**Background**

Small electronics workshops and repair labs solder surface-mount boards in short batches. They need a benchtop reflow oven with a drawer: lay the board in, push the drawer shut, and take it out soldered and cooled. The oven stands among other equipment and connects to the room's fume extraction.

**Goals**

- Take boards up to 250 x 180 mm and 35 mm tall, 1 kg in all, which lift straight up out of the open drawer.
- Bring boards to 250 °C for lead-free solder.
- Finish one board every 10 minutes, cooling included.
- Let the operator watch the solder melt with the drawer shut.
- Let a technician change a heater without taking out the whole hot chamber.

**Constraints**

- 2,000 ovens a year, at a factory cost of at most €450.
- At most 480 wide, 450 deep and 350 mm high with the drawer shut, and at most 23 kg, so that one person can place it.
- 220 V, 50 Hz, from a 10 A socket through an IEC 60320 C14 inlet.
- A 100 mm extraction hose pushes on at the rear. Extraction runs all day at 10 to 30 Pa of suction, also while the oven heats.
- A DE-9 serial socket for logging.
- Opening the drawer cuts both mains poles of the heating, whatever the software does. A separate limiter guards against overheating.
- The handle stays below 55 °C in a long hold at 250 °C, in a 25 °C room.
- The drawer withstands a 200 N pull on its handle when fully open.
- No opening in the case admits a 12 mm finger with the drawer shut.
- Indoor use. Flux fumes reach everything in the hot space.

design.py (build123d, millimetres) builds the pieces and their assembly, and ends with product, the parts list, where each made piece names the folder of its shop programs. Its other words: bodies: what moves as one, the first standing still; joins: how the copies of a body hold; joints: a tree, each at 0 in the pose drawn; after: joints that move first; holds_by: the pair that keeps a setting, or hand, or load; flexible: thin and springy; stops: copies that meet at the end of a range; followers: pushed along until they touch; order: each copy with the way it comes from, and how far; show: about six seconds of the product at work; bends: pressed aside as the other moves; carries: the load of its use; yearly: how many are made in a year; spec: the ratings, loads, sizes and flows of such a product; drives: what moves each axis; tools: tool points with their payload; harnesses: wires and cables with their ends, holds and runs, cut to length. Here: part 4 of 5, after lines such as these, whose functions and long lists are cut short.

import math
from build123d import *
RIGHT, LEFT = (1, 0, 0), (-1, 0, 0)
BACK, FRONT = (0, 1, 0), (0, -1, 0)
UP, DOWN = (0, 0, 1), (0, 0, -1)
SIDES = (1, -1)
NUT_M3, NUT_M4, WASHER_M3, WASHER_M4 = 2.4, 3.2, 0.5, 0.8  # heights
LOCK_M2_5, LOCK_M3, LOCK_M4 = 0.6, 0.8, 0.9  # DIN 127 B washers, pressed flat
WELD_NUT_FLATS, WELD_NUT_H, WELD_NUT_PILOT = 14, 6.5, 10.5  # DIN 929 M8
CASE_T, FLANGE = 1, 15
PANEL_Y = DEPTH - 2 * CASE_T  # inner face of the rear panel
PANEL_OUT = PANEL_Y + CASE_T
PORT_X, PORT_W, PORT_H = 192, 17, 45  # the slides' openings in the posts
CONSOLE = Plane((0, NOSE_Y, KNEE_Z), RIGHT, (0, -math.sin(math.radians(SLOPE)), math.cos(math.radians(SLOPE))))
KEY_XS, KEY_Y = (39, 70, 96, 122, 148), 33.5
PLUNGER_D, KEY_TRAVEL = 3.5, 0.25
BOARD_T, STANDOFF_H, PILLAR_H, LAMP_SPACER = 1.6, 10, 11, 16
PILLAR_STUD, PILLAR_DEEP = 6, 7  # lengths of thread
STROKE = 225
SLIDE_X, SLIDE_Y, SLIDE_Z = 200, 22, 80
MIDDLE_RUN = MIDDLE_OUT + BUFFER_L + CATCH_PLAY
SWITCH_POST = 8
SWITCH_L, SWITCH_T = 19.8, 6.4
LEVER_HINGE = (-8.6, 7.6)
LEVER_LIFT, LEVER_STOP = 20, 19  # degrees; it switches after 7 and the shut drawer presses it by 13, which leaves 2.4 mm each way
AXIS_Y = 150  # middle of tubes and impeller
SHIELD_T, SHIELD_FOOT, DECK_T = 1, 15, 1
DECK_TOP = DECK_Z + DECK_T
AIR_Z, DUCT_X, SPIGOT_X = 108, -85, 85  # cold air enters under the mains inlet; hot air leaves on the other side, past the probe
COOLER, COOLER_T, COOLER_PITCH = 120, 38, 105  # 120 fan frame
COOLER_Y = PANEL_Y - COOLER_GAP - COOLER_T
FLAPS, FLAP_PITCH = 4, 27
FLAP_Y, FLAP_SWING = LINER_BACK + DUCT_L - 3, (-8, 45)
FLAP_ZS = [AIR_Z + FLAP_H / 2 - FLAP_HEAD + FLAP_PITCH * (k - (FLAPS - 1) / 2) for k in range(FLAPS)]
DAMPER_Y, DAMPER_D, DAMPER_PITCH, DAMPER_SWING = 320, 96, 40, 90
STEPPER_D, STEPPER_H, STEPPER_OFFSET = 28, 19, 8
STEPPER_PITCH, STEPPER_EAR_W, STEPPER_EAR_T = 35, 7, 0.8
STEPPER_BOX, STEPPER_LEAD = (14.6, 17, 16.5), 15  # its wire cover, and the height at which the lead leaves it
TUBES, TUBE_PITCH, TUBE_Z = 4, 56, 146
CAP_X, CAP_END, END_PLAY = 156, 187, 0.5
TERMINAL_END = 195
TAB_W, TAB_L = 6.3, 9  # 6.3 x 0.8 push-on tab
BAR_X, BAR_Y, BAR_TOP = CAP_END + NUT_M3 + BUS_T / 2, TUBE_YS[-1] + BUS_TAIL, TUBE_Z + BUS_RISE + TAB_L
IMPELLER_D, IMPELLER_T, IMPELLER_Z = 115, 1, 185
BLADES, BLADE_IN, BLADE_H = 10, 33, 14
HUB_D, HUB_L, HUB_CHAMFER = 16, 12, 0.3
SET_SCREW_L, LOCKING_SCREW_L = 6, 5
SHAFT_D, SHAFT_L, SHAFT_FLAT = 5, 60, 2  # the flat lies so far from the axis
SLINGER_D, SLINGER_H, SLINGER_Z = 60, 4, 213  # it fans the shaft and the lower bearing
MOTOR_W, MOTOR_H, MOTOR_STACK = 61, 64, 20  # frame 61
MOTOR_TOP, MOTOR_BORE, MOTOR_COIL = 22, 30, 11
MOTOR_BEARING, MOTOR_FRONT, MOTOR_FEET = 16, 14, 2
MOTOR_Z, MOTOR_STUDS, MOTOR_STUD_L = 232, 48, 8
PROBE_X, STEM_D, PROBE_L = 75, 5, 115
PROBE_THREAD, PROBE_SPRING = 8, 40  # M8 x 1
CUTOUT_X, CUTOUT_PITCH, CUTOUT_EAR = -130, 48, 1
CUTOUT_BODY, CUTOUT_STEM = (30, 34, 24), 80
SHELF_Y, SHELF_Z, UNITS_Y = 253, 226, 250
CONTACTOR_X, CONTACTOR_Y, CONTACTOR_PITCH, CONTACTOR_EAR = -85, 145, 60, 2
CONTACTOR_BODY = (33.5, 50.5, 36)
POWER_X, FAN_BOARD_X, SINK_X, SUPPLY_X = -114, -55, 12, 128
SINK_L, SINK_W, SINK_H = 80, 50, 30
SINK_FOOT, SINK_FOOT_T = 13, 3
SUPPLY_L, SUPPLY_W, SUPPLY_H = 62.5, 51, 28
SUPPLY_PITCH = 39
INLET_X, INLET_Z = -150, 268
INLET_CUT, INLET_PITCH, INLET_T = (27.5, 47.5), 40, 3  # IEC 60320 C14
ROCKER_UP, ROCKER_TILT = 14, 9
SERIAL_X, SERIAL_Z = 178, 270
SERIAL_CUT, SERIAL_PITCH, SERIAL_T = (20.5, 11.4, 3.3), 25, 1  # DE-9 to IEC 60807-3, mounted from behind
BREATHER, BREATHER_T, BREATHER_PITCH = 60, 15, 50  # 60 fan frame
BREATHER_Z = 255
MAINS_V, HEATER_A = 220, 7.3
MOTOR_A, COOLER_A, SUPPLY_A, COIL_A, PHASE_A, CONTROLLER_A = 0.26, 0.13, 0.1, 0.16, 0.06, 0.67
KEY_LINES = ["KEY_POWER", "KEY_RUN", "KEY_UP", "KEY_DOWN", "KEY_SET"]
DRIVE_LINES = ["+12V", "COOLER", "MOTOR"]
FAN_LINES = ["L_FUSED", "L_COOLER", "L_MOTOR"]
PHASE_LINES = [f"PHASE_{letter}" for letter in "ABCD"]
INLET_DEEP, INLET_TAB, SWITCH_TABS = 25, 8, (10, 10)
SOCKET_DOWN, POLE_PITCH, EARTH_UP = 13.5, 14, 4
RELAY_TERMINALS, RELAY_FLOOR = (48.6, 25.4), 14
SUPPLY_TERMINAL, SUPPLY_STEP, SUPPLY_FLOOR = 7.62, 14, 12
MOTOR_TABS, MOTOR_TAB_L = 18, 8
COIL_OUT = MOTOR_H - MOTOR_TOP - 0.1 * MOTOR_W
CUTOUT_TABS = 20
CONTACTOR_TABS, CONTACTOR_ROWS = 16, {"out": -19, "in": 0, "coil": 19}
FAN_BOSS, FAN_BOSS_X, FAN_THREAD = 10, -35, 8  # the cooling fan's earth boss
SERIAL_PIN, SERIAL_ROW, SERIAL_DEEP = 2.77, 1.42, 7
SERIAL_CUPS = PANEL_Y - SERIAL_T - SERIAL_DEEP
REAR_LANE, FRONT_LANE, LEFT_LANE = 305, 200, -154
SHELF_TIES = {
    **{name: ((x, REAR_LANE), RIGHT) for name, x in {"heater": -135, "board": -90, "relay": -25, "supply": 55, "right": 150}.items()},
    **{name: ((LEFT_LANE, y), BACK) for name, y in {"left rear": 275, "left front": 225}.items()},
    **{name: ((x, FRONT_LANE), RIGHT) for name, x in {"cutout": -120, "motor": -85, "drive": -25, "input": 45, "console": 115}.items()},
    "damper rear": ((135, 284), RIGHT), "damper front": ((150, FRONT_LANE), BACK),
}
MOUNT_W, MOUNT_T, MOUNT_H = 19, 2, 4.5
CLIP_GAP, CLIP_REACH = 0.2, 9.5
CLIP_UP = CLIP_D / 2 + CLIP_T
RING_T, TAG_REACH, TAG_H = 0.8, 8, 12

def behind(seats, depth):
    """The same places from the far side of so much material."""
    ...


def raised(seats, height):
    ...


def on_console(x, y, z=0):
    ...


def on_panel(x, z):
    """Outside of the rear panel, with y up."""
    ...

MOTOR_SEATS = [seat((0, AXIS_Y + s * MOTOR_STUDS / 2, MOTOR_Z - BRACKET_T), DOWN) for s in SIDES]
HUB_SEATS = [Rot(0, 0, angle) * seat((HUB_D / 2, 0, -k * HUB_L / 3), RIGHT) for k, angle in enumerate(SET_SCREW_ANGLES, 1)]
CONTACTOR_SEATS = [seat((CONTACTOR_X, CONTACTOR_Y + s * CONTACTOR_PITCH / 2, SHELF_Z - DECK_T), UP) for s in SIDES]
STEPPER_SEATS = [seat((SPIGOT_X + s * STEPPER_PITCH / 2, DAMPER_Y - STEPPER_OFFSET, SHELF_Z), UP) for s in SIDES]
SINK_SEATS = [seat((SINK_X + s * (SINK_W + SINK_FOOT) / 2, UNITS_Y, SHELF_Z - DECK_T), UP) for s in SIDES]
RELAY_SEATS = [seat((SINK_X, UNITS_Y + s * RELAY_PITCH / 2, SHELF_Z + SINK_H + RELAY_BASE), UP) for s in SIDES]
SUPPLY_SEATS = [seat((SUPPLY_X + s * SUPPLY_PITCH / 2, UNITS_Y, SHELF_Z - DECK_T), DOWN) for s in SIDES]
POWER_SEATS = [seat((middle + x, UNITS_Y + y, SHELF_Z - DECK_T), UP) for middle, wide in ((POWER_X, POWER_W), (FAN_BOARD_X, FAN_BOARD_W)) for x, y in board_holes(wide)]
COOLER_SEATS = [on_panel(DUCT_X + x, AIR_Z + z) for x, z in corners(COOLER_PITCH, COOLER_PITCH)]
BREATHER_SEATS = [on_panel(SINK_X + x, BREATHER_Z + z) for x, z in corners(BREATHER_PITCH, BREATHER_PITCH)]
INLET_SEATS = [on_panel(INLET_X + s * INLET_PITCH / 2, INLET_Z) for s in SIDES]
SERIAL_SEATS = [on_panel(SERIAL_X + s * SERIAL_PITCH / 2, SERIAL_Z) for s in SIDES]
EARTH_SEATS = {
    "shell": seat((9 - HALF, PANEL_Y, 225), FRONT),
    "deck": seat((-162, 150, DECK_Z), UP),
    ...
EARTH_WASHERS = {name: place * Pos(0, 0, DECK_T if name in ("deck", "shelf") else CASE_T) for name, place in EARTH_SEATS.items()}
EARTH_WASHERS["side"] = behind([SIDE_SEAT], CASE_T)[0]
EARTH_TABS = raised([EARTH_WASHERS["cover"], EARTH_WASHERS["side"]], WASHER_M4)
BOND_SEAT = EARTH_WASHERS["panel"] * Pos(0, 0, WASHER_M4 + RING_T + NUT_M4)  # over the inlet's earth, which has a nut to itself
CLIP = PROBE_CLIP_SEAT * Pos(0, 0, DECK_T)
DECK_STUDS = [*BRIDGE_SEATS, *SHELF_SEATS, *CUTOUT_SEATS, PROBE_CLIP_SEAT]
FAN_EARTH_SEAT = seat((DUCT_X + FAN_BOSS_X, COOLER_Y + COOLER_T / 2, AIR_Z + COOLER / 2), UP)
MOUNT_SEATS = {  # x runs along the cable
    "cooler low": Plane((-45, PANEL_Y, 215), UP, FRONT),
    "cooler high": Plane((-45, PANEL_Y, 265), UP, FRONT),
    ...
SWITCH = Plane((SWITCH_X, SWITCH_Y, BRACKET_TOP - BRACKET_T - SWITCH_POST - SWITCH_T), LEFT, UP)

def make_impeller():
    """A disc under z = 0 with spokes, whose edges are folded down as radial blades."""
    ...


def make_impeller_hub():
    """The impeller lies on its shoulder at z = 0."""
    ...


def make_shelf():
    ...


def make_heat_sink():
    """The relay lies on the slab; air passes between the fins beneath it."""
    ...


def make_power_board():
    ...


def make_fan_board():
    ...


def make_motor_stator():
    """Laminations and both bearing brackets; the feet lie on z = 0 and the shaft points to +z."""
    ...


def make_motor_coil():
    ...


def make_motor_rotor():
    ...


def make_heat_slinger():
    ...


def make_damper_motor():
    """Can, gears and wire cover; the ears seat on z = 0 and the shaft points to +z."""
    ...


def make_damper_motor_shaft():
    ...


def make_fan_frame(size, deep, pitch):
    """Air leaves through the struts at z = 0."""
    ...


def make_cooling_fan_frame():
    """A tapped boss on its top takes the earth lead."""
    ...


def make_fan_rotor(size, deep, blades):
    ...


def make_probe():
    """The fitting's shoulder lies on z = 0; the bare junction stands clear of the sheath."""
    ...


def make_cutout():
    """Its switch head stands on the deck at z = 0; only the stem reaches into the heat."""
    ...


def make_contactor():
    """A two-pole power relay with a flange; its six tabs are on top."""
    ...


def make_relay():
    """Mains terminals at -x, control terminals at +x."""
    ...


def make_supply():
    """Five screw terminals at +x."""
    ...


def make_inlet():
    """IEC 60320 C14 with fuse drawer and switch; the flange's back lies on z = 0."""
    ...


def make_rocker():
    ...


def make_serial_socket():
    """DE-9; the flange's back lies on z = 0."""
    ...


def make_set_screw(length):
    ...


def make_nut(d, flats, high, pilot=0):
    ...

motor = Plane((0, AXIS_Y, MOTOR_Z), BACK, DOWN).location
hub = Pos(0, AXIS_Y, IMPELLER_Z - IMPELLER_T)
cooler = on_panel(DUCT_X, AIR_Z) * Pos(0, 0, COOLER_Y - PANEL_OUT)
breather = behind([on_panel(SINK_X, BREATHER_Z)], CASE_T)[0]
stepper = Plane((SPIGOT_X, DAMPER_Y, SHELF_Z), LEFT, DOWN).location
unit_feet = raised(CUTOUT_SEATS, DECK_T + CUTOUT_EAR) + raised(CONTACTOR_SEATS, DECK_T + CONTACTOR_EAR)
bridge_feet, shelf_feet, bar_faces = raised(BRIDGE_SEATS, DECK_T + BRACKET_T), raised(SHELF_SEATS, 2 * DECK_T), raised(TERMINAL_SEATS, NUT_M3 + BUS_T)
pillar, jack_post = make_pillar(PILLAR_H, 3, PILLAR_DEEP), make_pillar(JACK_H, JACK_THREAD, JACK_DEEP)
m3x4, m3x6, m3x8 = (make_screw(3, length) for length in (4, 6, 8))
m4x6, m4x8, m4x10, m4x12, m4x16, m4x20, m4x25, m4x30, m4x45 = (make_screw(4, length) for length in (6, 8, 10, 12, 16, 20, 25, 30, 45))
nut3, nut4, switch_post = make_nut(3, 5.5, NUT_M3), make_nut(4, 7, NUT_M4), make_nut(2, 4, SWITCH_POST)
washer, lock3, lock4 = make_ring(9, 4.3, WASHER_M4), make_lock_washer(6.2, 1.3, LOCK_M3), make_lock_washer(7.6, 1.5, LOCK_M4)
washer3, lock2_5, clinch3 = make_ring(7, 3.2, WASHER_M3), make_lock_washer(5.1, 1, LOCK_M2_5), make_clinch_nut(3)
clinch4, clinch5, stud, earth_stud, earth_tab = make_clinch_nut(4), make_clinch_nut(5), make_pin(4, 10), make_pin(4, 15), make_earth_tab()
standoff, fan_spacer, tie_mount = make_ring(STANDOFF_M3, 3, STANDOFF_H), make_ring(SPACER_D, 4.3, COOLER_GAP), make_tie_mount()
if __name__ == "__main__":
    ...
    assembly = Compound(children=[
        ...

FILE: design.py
        *[place * nut4 for place in raised(bridge_feet, LOCK_M4)],  # Bridge nut
        motor * make_motor_stator(),  # Motor stator-1
        motor * make_motor_coil(),  # Motor coil-1
        motor * make_motor_rotor(),  # Motor rotor-1
        *[place * lock4 for place in MOTOR_SEATS],  # Motor lock washer
        *[place * nut4 for place in raised(MOTOR_SEATS, LOCK_M4)],  # Motor nut
        Pos(0, AXIS_Y, SLINGER_Z) * make_heat_slinger(),  # Heat slinger-1
        hub * make_impeller_hub(),  # Impeller hub-1
        hub * Pos(0, 0, IMPELLER_T) * Rot(0, 0, 180 / BLADES) * make_impeller(),  # Impeller-1
        hub * HUB_SEATS[0] * make_set_screw(SET_SCREW_L),  # Set screw-1
        hub * HUB_SEATS[1] * Pos(0, 0, (SHAFT_D - HUB_D) / 2 + LOCKING_SCREW_L) * make_set_screw(LOCKING_SCREW_L),  # Locking screw-1
        Pos(PROBE_X, AXIS_Y, DECK_TOP + WELD_NUT_H) * make_probe(),  # Thermocouple-1
        Pos(PROBE_X, AXIS_Y, DECK_TOP) * make_nut(PROBE_THREAD, WELD_NUT_FLATS, WELD_NUT_H, WELD_NUT_PILOT),  # Probe nut-1
        Pos(CUTOUT_X, AXIS_Y, DECK_TOP) * make_cutout(),  # Thermal cutout-1
        *[place * lock4 for place in unit_feet],  # Flange lock washer
        *[place * nut4 for place in raised(unit_feet, LOCK_M4)],  # Flange nut

        Location() * make_shelf(),  # Shelf-1
        *[place * lock4 for place in shelf_feet],  # Shelf lock washer
        *[place * nut4 for place in raised(shelf_feet, LOCK_M4)],  # Shelf nut
        *[place * stud for place in CONTACTOR_SEATS],  # Contactor stud
        Pos(CONTACTOR_X, CONTACTOR_Y, SHELF_Z) * make_contactor(),  # Contactor-1
        stepper * make_damper_motor(),  # Damper motor-1
        stepper * make_damper_motor_shaft(),  # Damper motor shaft-1
        *[place * clinch3 for place in behind(STEPPER_SEATS, DECK_T)],  # Stepper nut
        *[place * washer3 for place in raised(STEPPER_SEATS, STEPPER_EAR_T)],  # Stepper washer
        *[place * m3x6 for place in raised(STEPPER_SEATS, STEPPER_EAR_T + WASHER_M3)],  # Stepper screw
        Pos(SINK_X, UNITS_Y, SHELF_Z) * make_heat_sink(),  # Heat sink-1
        *[place * stud for place in SINK_SEATS],  # Sink stud
        *[place * nut4 for place in raised(SINK_SEATS, DECK_T + SINK_FOOT_T)],  # Sink nut
        Pos(SINK_X, UNITS_Y, SHELF_Z + SINK_H) * Rot(0, 0, -90) * make_relay(),  # Relay-1
        *[place * m4x10 for place in RELAY_SEATS],  # Relay screw
        Pos(SUPPLY_X, UNITS_Y, SHELF_Z) * Rot(0, 0, 180) * make_supply(),  # Power supply-1
        *[place * m3x4 for place in SUPPLY_SEATS],  # Supply screw
        *[place * standoff for place in POWER_SEATS],  # Shelf standoff
        Pos(POWER_X, UNITS_Y, SHELF_Z - DECK_T + STANDOFF_H) * make_power_board(),  # Power board-1
        Pos(FAN_BOARD_X, UNITS_Y, SHELF_Z - DECK_T + STANDOFF_H) * make_fan_board(),  # Fan board-1
        *[place * m3x6 for place in raised(POWER_SEATS, STANDOFF_H + BOARD_T)],  # Power board screw

        cooler * make_cooling_fan_frame(),  # Cooling fan frame-1
        FAN_EARTH_SEAT * washer,  # Fan earth washer-1
        FAN_EARTH_SEAT * Pos(0, 0, WASHER_M4 + RING_T) * m4x8,  # Fan earth screw-1
        cooler * make_fan_rotor(COOLER, COOLER_T, 5),  # Cooling fan rotor-1
        *[place * m4x45 for place in COOLER_SEATS],  # Cooling fan screw
        *[place * fan_spacer for place in behind(COOLER_SEATS, CASE_T)],  # Fan spacer
        *[place * nut4 for place in behind(COOLER_SEATS, PANEL_OUT - COOLER_Y)],  # Cooling fan nut
        breather * make_fan_frame(BREATHER, BREATHER_T, BREATHER_PITCH),  # Case fan frame-1
        breather * make_fan_rotor(BREATHER, BREATHER_T, 7),  # Case fan rotor-1
        *[place * m4x25 for place in BREATHER_SEATS],  # Case fan screw
        *[place * nut4 for place in behind(BREATHER_SEATS, CASE_T + BREATHER_T)],  # Case fan nut
        on_panel(INLET_X, INLET_Z) * make_inlet(),  # Mains inlet-1
        on_panel(INLET_X, INLET_Z + ROCKER_UP) * Pos(0, 0, INLET_T - 1) * Rot(0, -ROCKER_TILT, 0) * make_rocker(),  # Mains rocker-1
        *[place * m3x8 for place in raised(INLET_SEATS, INLET_T)],  # Inlet screw
        on_panel(SERIAL_X, SERIAL_Z) * Pos(0, 0, -CASE_T - SERIAL_T) * make_serial_socket(),  # Serial socket-1
        *[place * jack_post for place in SERIAL_SEATS],  # Jack post
        *[place * nut3 for place in behind(INLET_SEATS, CASE_T) + behind(SERIAL_SEATS, CASE_T + SERIAL_T)],  # Socket nut
    ])


def made(material, finish, *names):
    return {name: {"folder": name.lower().replace(" ", "_"), "material": material, "finish": finish} for name in names}


def standard(size, *names):
    return {name: {"bought": size} for name in names}


def stainless(size, *names):
    """A2, for what lies in the chamber's heat and fumes."""
    return {name: {"bought": size, "finish": "stainless"} for name in names}


def unit(name, material, finish, grams, *threads):
    return {"bought": name, "material": material, "finish": finish, "grams": grams, **({"threads": list(threads)} if threads else {})}


def thread(d, start, end, male=False):
    return {"male": male, "d": d, "pitch": {2: 0.4, 3: 0.5, 4: 0.7, PROBE_THREAD: 1}[d], "from": list(start), "to": list(end)}


def copies(name, last, first=1):
    return [f"{name}-{k}" for k in range(first, last + 1)]


def handed(name, count, side):
    """The right-hand or the left-hand half of a piece's copies."""
    return copies(name, count)[:count // 2] if side > 0 else copies(name, count)[count // 2:]


def joined(kind, base, others):
    return [[other, base, kind] for other in others]


def put(what, way=None, travel=20):
    step = {"put": [what] if isinstance(what, str) else what}
    return {**step, "from": [round(v, 4) for v in way], "travel": travel} if way else step


def locked(name, count, way):
    """Lock washers, then their nuts."""
    return [put(copies(f"{name} {piece}", count), way) for piece in ("lock washer", "nut")]


def group(name, *steps):
    return {"group": name, "steps": list(steps)}


def slide_steps(k, side, *more):
    outward, inward = (side, 0, 0), (-side, 0, 0)
    return [
        group(f"slide {k}",
              put(BRACKETS[side]), put(handed("Bracket nut", 6, side), UP, 10), put(handed("Slide nut", 6, side), outward),
              put([f"Cabinet rail-{k}", f"Slide detent-{k}"], inward), put(handed("Slide screw", 6, side), inward), *more),
        {"put": [f"@slide {k}"], "path": [[0, 0, 15], [-40 * side, 0, 0], [0, 0, 320]]},
    ]


def heater_steps(k):
    return [
        group(f"heater {k}",
              put(f"Quartz tube-{k}"), put(f"Heating coil-{k}", RIGHT, 400),
              put(f"Tube cap-{k}", RIGHT, 50), put(f"Tube cap-{k + TUBES}", LEFT, 50), put(f"Cap nut-{k}", RIGHT), put(f"Cap nut-{k + TUBES}", LEFT)),
        put(f"@heater {k}", RIGHT, 400),
    ]


def keeper_steps(k, side):
    outward = (side, 0, 0)
    return [
        group(f"keeper {k}", put(f"Tube keeper-{k}"), put(handed("Keeper nut", 4, side), DOWN), put(f"Tube insulation-{k}", (-side, 0, 0))),
        put(f"@keeper {k}", outward, 40), put(handed("Keeper screw", 4, side), UP),
        put(f"Bus bar-{k}", outward), put(handed("Terminal lock washer", 2 * TUBES, side), outward), put(handed("Terminal nut", 2 * TUBES, side), outward),
    ]


def shield_steps(k, side):
    outward = (side, 0, 0)
    return [
        put(f"Side insulation-{k}", outward, 40),
        group(f"shield {k}", put(SHIELDS[side]), put(handed("Chamber nut", 4, side), UP), put(handed("Deck nut", 4, side), DOWN, 10), put(f"Draw nut-{k}", BACK)),
        put(f"@shield {k}", outward, 40), put(handed("Pan screw", 6, side) + handed("Jacket screw", 4, side), outward),
    ]


OUTSIDE, INSIDE = tuple(CONSOLE.z_dir), tuple(-CONSOLE.z_dir)
BRACKETS = {1: "Right slide bracket-1", -1: "Left slide bracket-1"}
SHIELDS = {1: "Right shield-1", -1: "Left shield-1"}
SHELF_INSERTS = [*copies("Sink stud", 2), *copies("Contactor stud", 2), *copies("Stepper nut", 2), *copies("Shelf standoff", 8), "Earth stud-5"]
LOCK_WASHER = "spring lock washer M4, DIN 127 B, 4.1 x 7.6 x 0.9"
SLIDE = "ball-bearing drawer slide 42 x 300, three rails, 35 kg, heat-resistant grease"
MOTOR = "shaded-pole oven fan motor 230 V 30 W, frame 61, stack 20, long shaft, class H"
COOLING_FAN = "all-metal axial fan 120 x 38 with steel blades, ball bearings and shaded-pole motor, 230 V 20 W, for air to 90 C"
CASE_FAN = "axial fan 60 x 15 with brushless motor, 12 V 1.5 W"
STEPPER = "geared stepper motor 28BYJ-48, 12 V 1.5 W, 1:64, 200 ohm a phase, with a 350 mm lead and XH plug"
INLET = "IEC appliance inlet with switch and fuse, C14, 250 V 10 A, screwed"
DISPLAY = "graphic LCD module 192 x 64, blue, 5 V 0.6 W, 130 x 65"
INTERLOCK = "sealed subminiature microswitch with 35 mm lever and leads, 20 x 10, long overtravel, normally open, 12 V 2 A"
RUNNERS_IN = {"right runner": MIDDLE_RUN, "left runner": MIDDLE_RUN}
SHUT = {**RUNNERS_IN, "drawer": STROKE - MIDDLE_RUN}
TACT = "tactile key switch with snap dome, 6 square, 10.5 high, 3.5 N, 12 V 50 mA"
KEYS = ["power key", "run key", "up key", "down key", "set key"]
FLAPS_OPEN = {f"flap {k}": FLAP_SWING[1] for k in range(1, FLAPS + 1)}
COOLING = {**FLAPS_OPEN, "damper": DAMPER_SWING}


# Wiring
#   220 V 50 Hz, 7.8 A: C14 inlet with its 10 A fuse, two-pole rocker, power board (Inlet links, Mains feed)
#   12 V, 0.67 A: from the power supply, behind the power board's 2 A fuse, to the controller, which makes its own 5 V (Control loom)
#   heaters, 7.3 A: power board, thermal cutout, contactor, solid state relay, right bus bar, coils, left bus bar, contactor, power board (Mains loom)
#   circulation motor, 0.26 A: 2 A fuse, triac Q2 of the fan board (Fan board link, Mains loom)
#   cooling fan, 0.13 A: 2 A fuse, triac Q1 of the fan board (Fan board link, Cooling fan lead)
#   inputs of the relay and the triacs' couplers, and the contactor's coil, each on a transistor of its own: controller J2 (Control loom)
#   damper motor, 12 V 0.12 A while it turns: controller J10 (Damper lead)
#   case fan, 12 V 0.13 A, and serial socket: controller J3 and J4 (Rear signal loom)
#   drawer switch: controller J9; relay and contactor take their 12 V through it, so the open drawer cuts both poles of the heaters (Rear signal loom)
#   thermocouple: controller J6 (Probe lead); keys: controller J5 (Key lead)
#   earth: inlet to rear panel, on to chamber and shell, from the shelf to the supply, from the panel to the cooling fan and from the shell to the cover; the liner's leaf earths the drawer
#   mains runs along the shelf's rear and left edges; 12 V and signals along its front and the right wall

def xyz(point):
    return [round(v, 3) for v in Vector(point)]


def end(on, by, at, out, row=None, **more):
    return {"on": on, "by": by, "at": xyz(at), "out": xyz(Vector(out).normalized()), **({"row": xyz(row)} if row else {}), **more}


def plug(board, reference, **more):
    return {"board": f"{board} board-1", "ref": reference, **more}


def ring(stud, out, level=0, under=None, **more):
    """A ring terminal on an earth stud's washer, with so many others beneath it."""
    face = Plane((under or EARTH_WASHERS[stud] * Pos(0, 0, WASHER_M4)) * Pos(0, 0, level * RING_T))
    return end(f"Earth stud-{list(EARTH_SEATS).index(stud) + 1}", "ring M4", face.origin, out, face.z_dir, **more)


def earth_spade(k):
    place = Plane(EARTH_TABS[k - 1])
    return end(f"Earth tab-{k}", "spade 6.3", place.from_local_coords((TAG_REACH, 0, TAG_H)), place.z_dir, place.y_dir)


def inlet_tab(x, z):
    return end("Mains inlet-1", "spade 4.8", (INLET_X + x, PANEL_OUT - INLET_DEEP - INLET_TAB, INLET_Z + z), FRONT, UP)


def pair(middle, pitch, first=RIGHT):
    """Two like terminals side by side."""
    return {**middle, "pins": {str(k): xyz(Vector(middle["at"]) + Vector(first) * s * pitch / 2) for k, s in enumerate(SIDES, 1)}}


def supply_terminal(step):
    """From the front: plus, minus, earth in the middle, neutral, live."""
    return end("Power supply-1", "fork M3", (SUPPLY_X - (SUPPLY_L - SUPPLY_STEP) / 2, UNITS_Y + step * SUPPLY_TERMINAL, SHELF_Z + SUPPLY_FLOOR), LEFT, UP)


def relay_terminal(by, side, out):
    long, wide = RELAY_TERMINALS
    return end("Relay-1", by, Vector(SINK_X + side * wide / 2, UNITS_Y, SHELF_Z + SINK_H + RELAY_FLOOR) + Vector(out) * long / 2, out, UP)


def shelf_ties(bundles):
    return {name: {"tie": "Shelf-1", "at": [*SHELF_TIES[name][0], SHELF_Z + d / 2], "along": list(SHELF_TIES[name][1])} for name, d in bundles.items()}


def mount_ties(bundles):
    return {name: {"tie": f"Tie mount-{k}", "at": xyz(place.origin + place.z_dir * (MOUNT_H + bundles[name] / 2)), "along": xyz(place.x_dir)}
            for k, (name, place) in enumerate(MOUNT_SEATS.items(), 1) if name in bundles}


def clipped():
    place = Plane(CLIP)
    return {"by": "Cable clip-1", "at": xyz(place.from_local_coords((-CLIP_REACH, 0, CLIP_UP))), "along": xyz(place.y_dir)}


def contactor_tabs(row):
    return pair(end("Contactor-1", "spade 6.3", (CONTACTOR_X, CONTACTOR_Y + CONTACTOR_ROWS[row], SHELF_Z + CONTACTOR_BODY[2] + TAB_L), UP, BACK), CONTACTOR_TABS, LEFT)


def sleeved(*via):
    return {"via": list(via), "cover": "sleeve"}


TOTAL_A = round(HEATER_A + MOTOR_A + COOLER_A + SUPPLY_A, 1)
LIVE, NEUTRAL, EARTH, SWITCHED = (f"1.5 mm2 {colour} silicone" for colour in ("brown", "blue", "green-yellow", "black"))
THIN_LIVE, THIN_NEUTRAL = "0.5 mm2 brown silicone", "0.5 mm2 blue silicone"
HARNESSES = [
    {"name": "Supply earth", "after": "Earth washer-5",
     "ends": {"stud": ring("shelf", BACK), "supply": supply_terminal(0)},
     "runs": [["stud", 39, "supply"]],
     "wires": [["PE", "stud.1", "supply.1", "0.75 mm2 green-yellow silicone"]]},

    {"name": "Fan board link", "after": "Earth washer-5",
     "ends": {"power": plug("Power", "J6"), "fans": plug("Fan", "J1")},
     "runs": [["power", 105, [-92, 228, 267], [-62, 262, 267], "fans"]],
     "wires": [[net, f"power.{pin}", f"fans.{pin}", f"0.5 mm2 {colour} silicone", amps]
               for pin, net, colour, amps in zip((1, 3, 5), FAN_LINES, ("brown", "grey", "black"), (COOLER_A + MOTOR_A, COOLER_A, MOTOR_A))]},

    {"name": "Mains loom", "after": "Deck screw-4",
     "ends": {"heater out": plug("Power", "J2", out=list(BACK)), "supply out": plug("Power", "J3", keyed="white housing"), "motor out": plug("Power", "J4", keyed="red housing"),
              "cutout tabs": pair(end("Thermal cutout-1", "spade 6.3", (CUTOUT_X, AXIS_Y, DECK_TOP + CUTOUT_BODY[2] + TAB_L), UP, BACK), CUTOUT_TABS, LEFT),
              "contactor in": contactor_tabs("in"), "contactor out": contactor_tabs("out"),
              "motor tabs": end("Motor coil-1", "spade 6.3", (-COIL_OUT, AXIS_Y, MOTOR_Z + MOTOR_FEET + MOTOR_STACK + MOTOR_COIL + MOTOR_TAB_L), UP, BACK, pitch=MOTOR_TABS),
              "relay out": relay_terminal("fork M4", 1, BACK), "relay in": relay_terminal("fork M4", -1, BACK),
              "supply in": pair(supply_terminal(1.5), SUPPLY_TERMINAL, BACK),
              **{f"bar {k}": end(f"Bus bar-{k}", "spade 6.3", (s * BAR_X, BAR_Y, BAR_TOP), UP, BACK, fitted_in_place=True) for k, s in enumerate(SIDES, 1)},
              "deck": ring("deck", BACK), "panel": ring("panel", (1, 0, -1), under=BOND_SEAT, after="Panel screw-8")},
     "holds": {**shelf_ties({"heater": 9, "board": 6, "relay": 5, "supply": 5, "right": 3, "left rear": 9, "left front": 9, "cutout": 8, "motor": 4}),
               **{f"{name} fork": {"at": [x, REAR_LANE, SHELF_Z + 4], "along": list(RIGHT)} for name, x in (("heater", -123), ("supply", -39), ("relay", 41))},
               "contactor fork": {"at": [-112, 172, 290], "along": xyz(Vector(0, -1, 1).normalized())}},
     "runs": [["right", 120, [115, 322, 232], [85, 332, 232], [68, 322, 234], "supply", 14, "relay fork", 67, "relay", 14, "supply fork", 52, "board", 34, "heater fork", 12, "heater"],
              ["heater", 42, [-150, 298, 230], "left rear", 51, "left front", 48, [-146, 206, 230], "cutout", 36, "motor"],
              sleeved("bar 1", 120, [BAR_X, BAR_Y, 215], [186, 270, 240], [172, 302, 230], "right"),
              sleeved("bar 2", 140, [-BAR_X, BAR_Y, 215], [-186, 275, 242], [-162, 308, 233], "heater"),
              ["heater out", 60, [-112, 311, 249], [-100, 311, 238], "heater fork"],
              sleeved("cutout", 82, [-103, 195, 252], "contactor fork"), ["contactor fork", 48, "cutout tabs"],
              ["contactor fork", 46, "contactor in"], ["contactor fork", 63, "contactor out"],
              ["relay", 65, [-3, 304, 250], "relay in"], ["relay out", 62, [24, 304, 250], "relay fork"],
              ["motor out", 100, [-88, 280, 267], [-68, 301, 242], "board"], ["motor", 125, [-60, 180, 280], [-48, 160, 298], "motor tabs"],
              ["supply out", 145, [-82, 262, 282], [-60, 298, 262], "supply fork"], ["supply", 70, [72, 285, 235], "supply in"],
              ["panel", 70, [-68, 320, 238], "board"], ["left front", 69, [-155, 188, 227], "deck"]],
     "wires": [["L", "heater out.1", "cutout tabs.1", LIVE, HEATER_A], ["L_SAFE", "cutout tabs.2", "contactor in.1", LIVE, HEATER_A],
               ["L_SHUT", "contactor out.1", "relay in.1", LIVE, HEATER_A], ["L_HEAT", "relay out.1", "bar 1.1", SWITCHED, HEATER_A],
               ["N_SHUT", "bar 2.1", "contactor out.2", NEUTRAL, HEATER_A], ["N", "contactor in.2", "heater out.2", NEUTRAL, HEATER_A],
               ["L_MOTOR", "motor out.1", "motor tabs.1", THIN_LIVE, MOTOR_A], ["N", "motor out.3", "motor tabs.2", THIN_NEUTRAL, MOTOR_A],
               ["L_FUSED", "supply out.1", "supply in.1", THIN_LIVE, SUPPLY_A], ["N", "supply out.3", "supply in.2", THIN_NEUTRAL, SUPPLY_A],
               ["PE", "panel.1", "deck.1", EARTH]]},

    {"name": "Cover earth", "after": "Earth nut-7",
     "ends": {"side": earth_spade(2), "cover": earth_spade(1)},
     "runs": [["side", 130, [-165, 76, 260], [-155, 95, 232], [-147, 116, 243], "cover"]],
     "wires": [["PE", "side.1", "cover.1", EARTH]]},

    {"name": "Control loom", "after": "Deck screw-4",
     "ends": {"feed": plug("Controller", "J1"), "outputs": plug("Controller", "J2"), "fan board": plug("Fan", "J2"),
              "supply": pair(supply_terminal(-1.5), SUPPLY_TERMINAL, FRONT), "coil": contactor_tabs("coil"),
              "relay plus": relay_terminal("fork M3", 1, FRONT), "relay minus": relay_terminal("fork M3", -1, FRONT)},
     "holds": {**shelf_ties({"drive": 3.5, "input": 4, "console": 5}), "fork": {"at": [155, 125, 235], "along": list(BACK)}},
     "runs": [["fan board", 60, [-48, 208, 256], "drive", 71, "input", 71, "console"], ["supply", 70, [80, 220, 236], "console"],
              ["relay plus", 60, [27, 202, 250], "input"], ["relay minus", 75, [8, 200, 252], "input"], sleeved("coil", 130, [-75, 178, 300], [-55, 192, 255], "drive"),
              sleeved("console", 140, [150, 197, 242], [173, 185, 242], [160, 150, 235], "fork"), ["fork", 40, "feed"], ["fork", 45, "outputs"]],
     "wires": [["VIN", "supply.1", "feed.1", "AWG22 red", CONTROLLER_A], ["GND", "supply.2", "feed.2", "AWG22 black", CONTROLLER_A],
               *[[net, f"outputs.{pin}", f"fan board.{pin}", f"AWG24 {colour}", 0.03] for pin, (net, colour) in enumerate(zip(DRIVE_LINES, ("red", "white", "violet")), 1)],
               ["SHUT", "outputs.4", "relay plus.1", "AWG24 red", 0.02], ["HEAT", "outputs.5", "relay minus.1", "AWG24 orange", 0.02],
               ["SHUT", "outputs.6", "coil.1", "AWG22 red", COIL_A], ["COIL", "outputs.7", "coil.2", "AWG22 grey", COIL_A]]},

    {"name": "Damper lead", "after": "Stepper screw-2",
     "ends": {"motor": end("Damper motor-1", "lead", (SPIGOT_X, DAMPER_Y - STEPPER_OFFSET - STEPPER_BOX[1], SHELF_Z + STEPPER_LEAD), FRONT, RIGHT), "controller": plug("Controller", "J10")},
     "holds": shelf_ties({"damper rear": 4, "damper front": 4}),
     "runs": [sleeved("motor", 60, [100, 283, 236], "damper rear", 128, [168, 272, 234], [168, 224, 231], [152, 212, 228], "damper front", 148, [128, 150, 244], "controller")],
     "wires": [[net, f"controller.{pin}", f"motor.{pin}", f"AWG26 {colour}", PHASE_A * (1 if net in PHASE_LINES else 2)]
               for pin, (net, colour) in enumerate(zip([*PHASE_LINES, "+12V"], ("blue", "pink", "yellow", "orange", "red")), 1)]},

    *[{"name": f"Inlet link {pole}", "after": "Earth washer-3",
       "ends": {"inlet": inlet_tab(s * POLE_PITCH / 2, -SOCKET_DOWN - EARTH_UP / 2), "switch": inlet_tab(s * SWITCH_TABS[0] / 2, ROCKER_UP - SWITCH_TABS[1] / 2)},
       "runs": [["inlet", 40, "switch"]],
       "wires": [[f"{pole}_IN", "inlet.1", "switch.1", wire, TOTAL_A]]} for pole, wire, s in (("L", LIVE, 1), ("N", NEUTRAL, -1))],

    {"name": "Inlet earth", "after": "Earth washer-3",
     "ends": {"inlet": inlet_tab(0, EARTH_UP / 2 - SOCKET_DOWN), "stud": ring("panel", LEFT)},
     "runs": [["inlet", 125, [-148, 280, 262], [-134, 272, 265], [-122, 290, 265], [-121, 325, 265], "stud"]],
     "wires": [["PE", "inlet.1", "stud.1", EARTH]]},

    {"name": "Fan earth", "after": "Fan earth washer-1",
     "ends": {"stud": ring("fan", DOWN), "fan": end("Fan earth screw-1", "ring M4", (FAN_EARTH_SEAT * Pos(0, 0, WASHER_M4)).position, LEFT, UP)},
     "runs": [["stud", 60, "fan"]],
     "wires": [["PE", "stud.1", "fan.1", "0.75 mm2 green-yellow silicone"]]},

    {"name": "Shell earth", "after": "Panel screw-8",
     "ends": {"panel": ring("panel", (-1, 0, -1), 1, BOND_SEAT), "shell": ring("shell", RIGHT)},
     "runs": [["panel", 100, [-140, 336, 229], "shell"]],
     "wires": [["PE", "panel.1", "shell.1", EARTH]]},

    {"name": "Mains feed", "after": "Panel screw-8",
     "ends": {"switch": pair(inlet_tab(0, ROCKER_UP + SWITCH_TABS[1] / 2), SWITCH_TABS[0]), "board": plug("Power", "J1", out=list(LEFT))},
     "runs": [["switch", 100, [-160, 268, 280], [-170, 252, 256], "board"]],
     "wires": [["L", "switch.1", "board.2", LIVE, TOTAL_A], ["N", "switch.2", "board.1", NEUTRAL, TOTAL_A]]},

    {"name": "Cooling fan lead", "after": "Earth washer-3",
     "ends": {"fan": end("Cooling fan frame-1", "lead", (DUCT_X + COOLER / 3, COOLER_Y + 2, AIR_Z + COOLER / 2), UP, RIGHT),
              "board": plug("Power", "J5", keyed="blue housing", after="Panel screw-8")},
     "holds": mount_ties({"cooler low": 4, "cooler high": 4}),
     "runs": [["fan", 65, "cooler low", 52, "cooler high", 140, [-55, 322, 292], [-88, 272, 290], "board"]],
     "wires": [["L_COOLER", "board.1", "fan.1", THIN_LIVE, COOLER_A], ["N", "board.3", "fan.2", THIN_NEUTRAL, COOLER_A]]},

    {"name": "Rear signal loom", "after": "Panel screw-8",
     "ends": {"fan plug": plug("Controller", "J3"), "serial plug": plug("Controller", "J4"), "drawer plug": plug("Controller", "J9"),
              "drawer": end("Drawer switch-1", "lead", SWITCH.from_local_coords((SWITCH_L / 2, 0, SWITCH_T / 2)), LEFT, BACK),
              "fan": end("Case fan frame-1", "lead", (SINK_X + BREATHER / 2, PANEL_Y - 2, BREATHER_Z + 20), RIGHT, UP),
              "socket": end("Serial socket-1", "solder", (SERIAL_X, SERIAL_CUPS, SERIAL_Z + SERIAL_ROW), FRONT,
                            pins={str(pin): xyz((SERIAL_X + (pin - 3) * SERIAL_PIN, SERIAL_CUPS, SERIAL_Z + SERIAL_ROW)) for pin in (2, 3, 5)})},
     "holds": {**mount_ties({"case fan": 3, "riser low": 3.5, "riser high": 3.5, "wall rear": 5, "wall front": 5}), "fork": {"at": [180, 115, 235], "along": list(BACK)}},
     "runs": [["fan", 41, "case fan", 145, [150, 318, 272], [195, 305, 270], "wall rear"], ["socket", 65, "wall rear"],
              sleeved("wall rear", 81, [200, 240, 269], "wall front", 135, [175, 175, 285], [190, 145, 255], "fork"),
              sleeved("drawer", 80, [178, 335, 105], [195, 327, 128], "riser low", 77, [200, 322, 188], "riser high", 75, [204, 312, 260], "wall rear"),
              ["fork", 40, "fan plug"], ["fork", 40, "serial plug"], ["fork", 55, "drawer plug"]],
     "wires": [["+12V", "fan plug.1", "fan.1", "AWG24 red", 0.13], ["CASE_FAN", "fan plug.2", "fan.2", "AWG24 black", 0.13],
               ["+12V", "drawer plug.1", "drawer.1", "AWG24 red", 0.18], ["SHUT", "drawer.2", "drawer plug.2", "AWG24 orange", 0.18],
               ["RS232_TX", "serial plug.1", "socket.2", "AWG24 white", 0.01], ["RS232_RX", "serial plug.2", "socket.3", "AWG24 grey", 0.01], ["GND", "serial plug.3", "socket.5", "AWG24 black", 0.01]]},

    {"name": "Key lead", "after": "Controller screw-4",
     "ends": {"keys": plug("Key", "J1"), "controller": plug("Controller", "J5")},
     "runs": [["keys", 60, [58, 52, 216], [66, 68, 220], "controller"]],
     "wires": [[net, f"keys.{pin}", f"controller.{pin}", f"AWG26 {colour}", 0.001]
               for pin, (net, colour) in enumerate(zip([*KEY_LINES, "GND"], ("red", "orange", "white", "grey", "violet", "black")), 1)]},

    {"name": "Probe lead", "after": "Cable clip-1",
     "ends": {"probe": end("Thermocouple-1", "lead", (PROBE_X, AXIS_Y, DECK_TOP + WELD_NUT_H + PROBE_SPRING), UP), "controller": plug("Controller", "J6")},
     "holds": {"clip": clipped()},
     "runs": [sleeved("probe", 145, [95, 147, 280], [128, 132, 258], [136, 122, 228], "clip"), sleeved("clip", 115, [72, 130, 217], [52, 118, 230], "controller")],
     "cables": [{"kind": "2x0.22 type K thermocouple cable, PTFE", "d": 2.5, "from": "probe", "to": "controller",
                 "cores": [["TC_PLUS", "1", "1", "green", 0], ["TC_MINUS", "2", "2", "white", 0]]}]},
]

product = {
    "name": "Benchtop drawer reflow oven",
    "yearly": 2000,
    "pieces": {
        **made("steel DC01", "#d6d2bd paint", "Body shell", "Front frame", "Top cover", "Cover tongue", "Rear panel"),
        **made("steel DC01", "#2e2f30 paint", "Drawer front"),
        **made("mild steel S235", "#2e2f30 paint", "Door post"),
        **made("galvanised steel DX51D", "zinc steel", "Right slide bracket", "Left slide bracket", "Jacket pan", "Jacket back", "Right shield", "Left shield", "Tube keeper", "Deck", "Motor bridge", "Shelf"),
        **made("stainless steel 304", "stainless", "Inner plate", "Drawer arm", "Tray", "Tray brace", "Stop lug", "Liner", "Liner back", "Mouth plate", "Cooling duct", "Exhaust spigot",
               "Exhaust guard", "Damper spindle", "Damper disc", "Striker", "Liner roof", "Baffle", "Tube guard", "Baffle spacer", "Impeller", "Impeller hub"),
        **made("aluminium 5052-H32", "aluminium", "Shutter flap"),
        "Earth leaf": {"folder": "earth_leaf", "material": "stainless spring steel 301", "finish": "stainless", "flexible": True},
        **made("ceramic fibre board", "#e8e4da felt", "Door pad", "Floor insulation", "Side insulation", "Tube insulation", "Back insulation", "Roof insulation"),
        **made("felt", "#303030 felt", "Mouth gasket", "Roof gasket", "Pane gasket", "Duct gasket"),  # glass-fibre felt
        **made("felt", "#d8d8d4 felt", "Pane spacer"),  # glass-fibre felt
        **made("ceramic steatite", "white ceramic", "Ceramic post", "Door bush", "Tube cap", "Damper coupling"),
        **made("quartz glass", "clear", "Quartz tube"),
        **made("borosilicate glass 3.3", "clear", "Window pane"),
        **made("PC", "clear", "Door screen"),
        **made("phenolic laminate", "#2e2f30 plastic", "Handle pad"),
        **made("graphite", "#303030 plastic", "Gland ring"),
        **made("zinc", "chrome", "Handle"),
        **made("brass C260", "nickel", "Bus bar"),
        **made("aluminium 6063-T6", "aluminium", "Heat sink", "Handle grip"),
        **made("PET", "#3d414a plastic", "Overlay"),
        **made("acrylic", "#1a1ad0 plastic", "Display window"),  # clear, with a blue tint
        **made("acrylic", "clear", "Lamp window"),
        **made("FR4", "green plastic", "Controller board", "Key board", "Power board", "Fan board"),
        "Cabinet rail": unit(SLIDE, "steel", "blackened steel", 150),
        "Middle rail": unit(SLIDE, "steel", "blackened steel", 125),
        "Drawer rail": unit(SLIDE, "steel", "blackened steel", 90),
        "Slide detent": unit(SLIDE, "rubber", "black rubber", 1.5),
        "Door seal": unit("soft hollow knitted oven door seal, D section 6 x 3.5, 10 N/m at 30% squeeze, 550 C, 850 long", "felt", "#d8d8d4 felt", 5),  # knitted glass fibre
        "Drawer switch": unit(INTERLOCK, "PBT", "black plastic", 2),
        "Switch lever": unit(INTERLOCK, "stainless steel 301", "stainless", 0.3),
        "Heating coil": unit("heating coil FeCrAl 220 V 400 W with M3 terminal studs", "kanthal FeCrAl", "grey steel", 17,
                             *[thread(3, (0, 0, s * CAP_END), (0, 0, s * TERMINAL_END), male=True) for s in SIDES]),
        "Motor stator": unit(MOTOR, "electrical steel", "grey steel", 456, *[thread(4, (s * MOTOR_STUDS / 2, 0, 0), (s * MOTOR_STUDS / 2, 0, MOTOR_STUD_L), male=True) for s in SIDES]),
        "Motor coil": unit(MOTOR, "copper wire", "white tape", 187),
        "Motor rotor": unit(MOTOR, "steel", "steel", 108),
        "Heat slinger": unit("press-on aluminium heat slinger, 60 across, for a 5 mm shaft", "aluminium", "aluminium", 7.5),
        "Cooling fan frame": unit(COOLING_FAN, "die-cast aluminium", "black paint", 341,
                                  thread(4, (-FAN_BOSS_X, COOLER / 2, COOLER_T / 2), (-FAN_BOSS_X, COOLER / 2 - FAN_THREAD, COOLER_T / 2))),
        "Cooling fan rotor": unit(COOLING_FAN, "steel", "black paint", 209),
        "Case fan frame": unit(CASE_FAN, "PBT", "black plastic", 25),
        "Case fan rotor": unit(CASE_FAN, "PBT", "black plastic", 17),
        "Damper motor": unit(STEPPER, "zinc steel", "zinc steel", 39),
        "Damper motor shaft": unit(STEPPER, "steel", "steel", 2),
        "Thermocouple": unit("air temperature probe K with exposed junction, 5 x 115, M8x1, cable, 400 C, response 3 s", "stainless steel", "stainless", 24, thread(PROBE_THREAD, (0, 0, 0), (0, 0, -8), male=True)),
        "Thermal cutout": unit("rod-type safety thermal cut-out, stem 5 x 80, 320 C, opens when hot, hand reset, 250 V 16 A", "steel and ceramic", "zinc steel", 60),
        "Contactor": unit("two-pole power relay with flange and 6.3 tabs, normally open, 3 mm contact gap, 250 V 25 A, coil 12 V 1.9 W, for air up to 85 C", "PBT and copper", "black plastic", 90),
        "Relay": unit("solid state relay 25 A, 24 to 380 V AC, control 3 to 32 V DC", "potted plastic on aluminium", "black plastic", 103),
        "Power supply": unit("enclosed power supply 12 V 15 W, 1.3 A, 62.5 x 51 x 28", "aluminium", "aluminium", 130,
                             *[thread(3, (s * SUPPLY_PITCH / 2, 0, 0), (s * SUPPLY_PITCH / 2, 0, 4)) for s in SIDES]),
        "Mains inlet": unit(INLET, "PA6", "black plastic", 28),
        "Mains rocker": unit(INLET, "PC", "red plastic", 1.5),
        "Serial socket": unit("D-sub socket DE-9 with solder cups", "steel and PBT", "nickel", 7),
        "Display": unit(DISPLAY, "FR4 and steel", "black paint", 65),
        "Display glass": unit(DISPLAY, "glass", "#1a1ad0 plastic", 30),
        "Key switch": unit(TACT, "PA6", "black plastic", 0.2),
        "Key plunger": unit(TACT, "PA6", "black plastic", 0.1),
        "Power lamp": unit("indicator LED, green, 3 mm, 20 mA, on 16 mm spacer", "epoxy", "#7ee04a plastic", 0.4),
        "Heat lamp": unit("indicator LED, red, milky lens, 3 mm, 20 mA, on 16 mm spacer", "epoxy", "#a8a8a0 plastic", 0.4),
        "Foot": unit("conical case foot of rubber, 25 across, 12 high, for an M5 screw", "rubber", "black rubber", 6),
        "Pillar": unit("hexagon standoff M3 x 11, male and female", "brass", "brass", 1.8,
                       thread(3, (0, 0, 0), (0, 0, -PILLAR_STUD), male=True), thread(3, (0, 0, PILLAR_H), (0, 0, PILLAR_H - PILLAR_DEEP))),
        "Jack post": unit("D-sub jack post, hexagon 5 x 5, tapped 4-40 UNC, with M3 stud", "brass", "nickel", 1, thread(3, (0, 0, 0), (0, 0, -PILLAR_STUD), male=True)),
        "Switch post": unit("hexagon standoff M2 x 8, female-female, 4 across flats, brass", "brass", "brass", 0.78, thread(2, (0, 0, 0), (0, 0, SWITCH_POST))),
        "Probe nut": unit("hexagon weld nut M8 x 1, DIN 929", "steel", "zinc steel", 6, thread(PROBE_THREAD, (0, 0, 0), (0, 0, WELD_NUT_H))),
        **{f"{name} lock washer": unit(LOCK_WASHER, "spring steel", "zinc steel", 0.19) for name in ("Bonding", "Floor", "Baffle", "Bridge", "Motor", "Shelf", "Flange", "Arm")},
        **{f"{name} lock washer": unit(f"{LOCK_WASHER}, A2", "stainless steel", "stainless", 0.19) for name in ("Lug", "Door")},
        "Terminal lock washer": unit("spring lock washer M3, DIN 127 B, 3.1 x 6.2 x 0.8, A2", "stainless steel", "stainless", 0.11),
        "Damper lock washer": unit("spring lock washer M2.5, DIN 127 B, 2.6 x 5.1 x 0.6, A2", "stainless steel", "stainless", 0.06),
        **{name: unit("serrated contact washer M4", "spring steel", "zinc steel", 0.3) for name in ("Earth washer", "Fan earth washer")},
        "Grommet": unit("silicone grommet for an 8 mm hole, 8 x 5, 1 mm panel, 200 C", "silicone", "black rubber", 0.3),
        "Earth tab": unit("earth tab 6.3 x 0.8 with M4 eye, bent 90 degrees", "brass", "nickel", 0.9),
        "Fan spacer": unit("round spacer 8 x 4.3 x 2.5, aluminium", "aluminium", "aluminium", 0.25),
        "Tie mount": unit("self-adhesive cable tie mount 19 x 19, nylon", "PA6", "white plastic", 0.9),
        "Cable clip": unit("heat-stabilised nylon cable clip for a 3 mm wire, 4.4 hole", "PA6", "black plastic", 0.5),
        "Heat label": unit("self-adhesive warning label, hot surface, ISO 7010 W017, 40 side", "PET", "#f2b800 plastic", 0.2),
        **standard("ISO7045 M2x5", "Switch post screw"),
        **standard("ISO7045 M2x10", "Switch screw"),
        **standard("ISO7045 M3x4", "Supply screw"),
        **standard("ISO7045 M3x6", "Key board screw", "Controller screw", "Power board screw", "Stepper screw"),
        **standard("ISO7045 M3x8", "Inlet screw"),
        **standard("ISO7045 M4x6", "Bracket screw"),
        **standard("ISO7045 M4x8", "Panel screw", "Cover screw", "Chamber screw", "Draw screw", "Deck screw", "Keeper screw", "Arm screw", "Fan earth screw"),
        **standard("ISO7045 M4x10", "Relay screw", "Earth screw"),
        **standard("ISO7045 M4x25", "Case fan screw"),
        **standard("ISO7045 M4x45", "Cooling fan screw"),
        **standard("ISO7045 M5x8", "Foot screw"),
        **standard("ISO4762 M4x6", "Nose screw"),
        **standard("ISO7380 M4x5", "Slide screw"),
        **standard("TAPPING 3.5x9.5", "Pan screw", "Jacket screw"),
        **standard("ISO4032 M3", "Socket nut"),
        **standard("ISO4032 M4", "Earth nut", "Bonding nut", "Clip nut", "Floor nut", "Baffle nut", "Bridge nut", "Motor nut", "Shelf nut", "Flange nut", "Sink nut", "Cooling fan nut", "Case fan nut"),
        **standard("ISO7089 M3", "Stepper washer"),
        **standard("ISO7089 M4", "Chamber washer"),
        **standard("CLINCH M3", "Stepper nut"),
        **standard("CLINCH M4", "Panel nut", "Cover nut", "Nose nut", "Bracket nut", "Slide nut", "Chamber nut", "Draw nut", "Deck nut", "Keeper nut"),
        **standard("CLINCH M5", "Foot nut"),
        **standard("STUD M4x10", "Deck stud", "Sink stud", "Contactor stud"),
        **standard("STUD M4x15", "Earth stud"),
        **standard("STANDOFF M3x10", "Console standoff", "Shelf standoff", "Screen standoff"),
        "Screen screw": {"bought": "ISO7045 M3x8", "finish": "black plastic"},  # nylon PA66, so that its head stays cool
        **stainless("ISO2338 3x8", "Damper stop"),
        **stainless("ISO7045 M2.5x6", "Damper screw"),
        **stainless("ISO7045 M4x12", "Handle screw"),
        **stainless("ISO7045 M4x16", "Door screw"),
        **stainless("ISO7045 M4x20", "Tray screw"),
        **stainless("ISO7045 M4x30", "Floor screw"),
        **stainless("ISO4762 M4x6", "Lug screw"),
        **stainless("ISO4762 M4x50", "Baffle screw"),
        **stainless("ISO7380 M4x4", "Rail screw", "Striker screw"),
        **stainless("ISO4026 M4x5", "Locking screw"),
        **stainless("ISO4026 M4x6", "Set screw"),
        **stainless("ISO4032 M3", "Cap nut", "Terminal nut"),
        **stainless("ISO7089 M4", "Lug washer", "Door washer"),
    },
    "bodies": {
        "frame": ["Body shell-1"],
        "right runner": ["Middle rail-1"],
        "left runner": ["Middle rail-2"],
        "drawer": ["Drawer front-1", "Door screen-1", "Handle-1", "Handle grip-1", "Door pad-1", "Pane spacer-1", "Inner plate-1", "Door seal-1", "Tray-1", "Tray brace-1", "Striker-1", *copies("Door post", 12),
                   *[copy for name in ("Door bush", "Door washer", "Door lock washer", "Screen standoff", "Screen screw") for copy in copies(name, 8)],
                   *[copy for name in ("Pane gasket", "Window pane", "Drawer arm", "Handle screw", "Stop lug", "Drawer rail", "Striker screw") for copy in copies(name, 2)],
                   *[copy for name in ("Door screw", "Tray screw", "Handle pad", "Arm screw", "Arm lock washer", "Lug washer", "Lug lock washer", "Lug screw", "Rail screw") for copy in copies(name, 4)]],
        "impeller": ["Motor rotor-1", "Heat slinger-1", "Impeller hub-1", "Impeller-1", "Set screw-1", "Locking screw-1"],
        "cooling rotor": ["Cooling fan rotor-1"],
        "case rotor": ["Case fan rotor-1"],
        "damper": ["Damper motor shaft-1", "Damper coupling-1", "Damper spindle-1", "Damper disc-1", *copies("Damper lock washer", 2), *copies("Damper screw", 2)],
        "rocker": ["Mains rocker-1"],
        "lever": ["Switch lever-1"],
        **{name: [f"Key plunger-{k}"] for k, name in enumerate(KEYS, 1)},
        **{name: [f"Shutter flap-{k}"] for k, name in enumerate(FLAPS_OPEN, 1)},
    },
    "joins": [
        ["Front frame-1", "Body shell-1", "weld"],  # TIG stitches, ground flush
        *joined("weld", "Top cover-1", copies("Cover tongue", 2)),  # spot welds
        *joined("weld", "Drawer front-1", copies("Door post", 12)),  # TIG tacks
        ["Tray brace-1", "Tray-1", "weld"],  # spot welds
        ["Tube guard-1", "Baffle-1", "weld"],  # spot welds
        *joined("weld", "Liner-1", ["Earth leaf-1", "Liner back-1", "Mouth plate-1"]),  # spot welds
        ["Probe nut-1", "Deck-1", "weld"],  # projection weld
        *joined("weld", "Liner back-1", [*copies("Cooling duct", 2), "Exhaust spigot-1"]), ["Cooling duct-2", "Cooling duct-1", "weld"],  # TIG
        *joined("weld", "Exhaust spigot-1", ["Exhaust guard-1", "Damper stop-1"]),  # TIG
        ["Impeller-1", "Impeller hub-1", "weld"],  # TIG
        ["Heat slinger-1", "Motor rotor-1", "press"],
        *joined("press", "Body shell-1", copies("Panel nut", 8) + copies("Foot nut", 4) + ["Earth stud-1"]),
        *joined("press", "Deck-1", copies("Deck stud", len(DECK_STUDS)) + ["Earth stud-2"]),
        *joined("press", "Rear panel-1", copies("Cover nut", 3) + ["Earth stud-3", "Earth stud-6"]),
        *joined("press", "Top cover-1", copies("Console standoff", 8) + ["Earth stud-4"]),
        *joined("press", "Drawer front-1", copies("Screen standoff", 8)),
        *joined("press", "Shelf-1", SHELF_INSERTS),
        *[[f"Nose nut-{k}", f"Cover tongue-{k}", "press"] for k in (1, 2)],
        *[join for s in SIDES for join in joined("press", BRACKETS[s], handed("Bracket nut", 6, s) + handed("Slide nut", 6, s))],
        *[join for s in SIDES for join in joined("press", SHIELDS[s], handed("Chamber nut", 4, s) + handed("Deck nut", 4, s) + handed("Draw nut", 2, s))],
        *[join for k, s in enumerate(SIDES, 1) for join in joined("press", f"Tube keeper-{k}", handed("Keeper nut", 4, s))],
        *joined("glue", "Overlay-1", ["Top cover-1", "Display window-1", "Lamp window-1"]),  # the film's own adhesive
        ["Handle grip-1", "Handle-1", "glue"],  # epoxy
        ["Heat label-1", "Overlay-1", "glue"],  # its own adhesive
        *joined("glue", "Inner plate-1", ["Door seal-1", "Pane gasket-2"]), ["Pane gasket-1", "Drawer front-1", "glue"],  # silicate cement
        ["Mouth gasket-1", "Front frame-1", "glue"], ["Duct gasket-1", "Jacket back-1", "glue"],  # silicate cement
        ["Roof gasket-1", "Mouth plate-1", "glue"], ["Roof gasket-2", "Liner back-1", "glue"],  # silicate cement
        *[[f"Tube insulation-{k}", f"Tube keeper-{k}", "glue"] for k in (1, 2)],  # silicate cement
        *joined("glue", "Rear panel-1", copies("Tie mount", 3)), *joined("glue", "Body shell-1", copies("Tie mount", 7, 4)),  # their own adhesive pads
        *[[f"Tube cap-{k + end}", f"Quartz tube-{k}", "glue"] for k in range(1, TUBES + 1) for end in (0, TUBES)],  # ceramic cement for 1000 C
        *joined("solder", "Key board-1", copies("Key switch", 5)),
        *joined("solder", "Controller board-1", ["Power lamp-1", "Heat lamp-1"]),
    ],
    "joints": [
        # The slides telescope: middle rails and drawer rails together give the stroke.
        {"name": "right runner", "type": "slide", "on": "frame", "moves": "right runner", "at": [PORT_X, SLIDE_Y, SLIDE_Z], "axis": list(BACK), "range": [0, MIDDLE_RUN]},
        {"name": "left runner", "type": "slide", "on": "frame", "moves": "left runner", "at": [-PORT_X, SLIDE_Y, SLIDE_Z], "axis": list(BACK), "range": [0, MIDDLE_RUN],
         "after": {"right runner": MIDDLE_RUN}},
        {"name": "drawer", "type": "slide", "on": "right runner", "moves": "drawer", "at": [PORT_X, SLIDE_Y, SLIDE_Z], "axis": list(BACK), "range": [0, STROKE - MIDDLE_RUN],
         "after": RUNNERS_IN, "holds_by": ["Slide detent-1", "Drawer rail-1"]},  # both detents hold it, and only when shut
        {"name": "interlock", "type": "hinge", "on": "frame", "moves": "lever", "at": xyz(SWITCH.from_local_coords((*LEVER_HINGE, SWITCH_T / 2))), "axis": list(DOWN),
         "range": [0, LEVER_STOP]},
        {"name": "circulation", "type": "hinge", "on": "frame", "moves": "impeller", "at": [0, AXIS_Y, MOTOR_Z], "axis": list(UP)},
        {"name": "cooling fan", "type": "hinge", "on": "frame", "moves": "cooling rotor", "at": [DUCT_X, COOLER_Y + COOLER_T / 2, AIR_Z], "axis": list(BACK)},
        {"name": "case fan", "type": "hinge", "on": "frame", "moves": "case rotor", "at": [SINK_X, PANEL_Y - BREATHER_T / 2, BREATHER_Z], "axis": list(FRONT)},
        *[{"name": name, "type": "hinge", "on": "frame", "moves": name, "at": [DUCT_X, FLAP_Y, z], "axis": list(LEFT), "range": list(FLAP_SWING), "holds_by": "load"}
          for name, z in zip(FLAPS_OPEN, FLAP_ZS)],
        {"name": "damper", "type": "hinge", "on": "frame", "moves": "damper", "at": [SPIGOT_X, DAMPER_Y, AIR_Z], "axis": list(UP), "range": [0, DAMPER_SWING]},
        {"name": "mains switch", "type": "hinge", "on": "frame", "moves": "rocker", "at": [INLET_X, PANEL_OUT + INLET_T - 1, INLET_Z + ROCKER_UP], "axis": list(UP),
         "range": [0, 2 * ROCKER_TILT], "holds_by": ["Mains rocker-1", "Mains inlet-1"]},
        *[{"name": name, "type": "slide", "on": "frame", "moves": name, "at": list(on_console(x, KEY_Y).position), "axis": list(INSIDE), "range": [0, KEY_TRAVEL],
           "holds_by": [f"Key plunger-{k}", f"Key switch-{k}"]} for k, (name, x) in enumerate(zip(KEYS, KEY_XS), 1)],
    ],
    "stops": [
        {"joint": "right runner", "at": 0, "between": ["Stop lug-1", "Mouth plate-1"]},
        {"joint": "drawer", "at": 0, "between": ["Drawer rail-1", "Middle rail-1"]},
        {"joint": "drawer", "at": STROKE - MIDDLE_RUN, "between": ["Drawer front-1", "Front frame-1"]},
        {"joint": "damper", "at": 0, "between": ["Damper disc-1", "Damper stop-1"]},  # the motor finds its zero here before each run
    ],
    "followers": [{"joint": "interlock", "between": ["Switch lever-1", "Striker-1"], "toward": -1}],
    "bends": [*[[f"Slide detent-{k}", f"Drawer rail-{k}"] for k in (1, 2)], ["Earth leaf-1", "Tray-1"]],
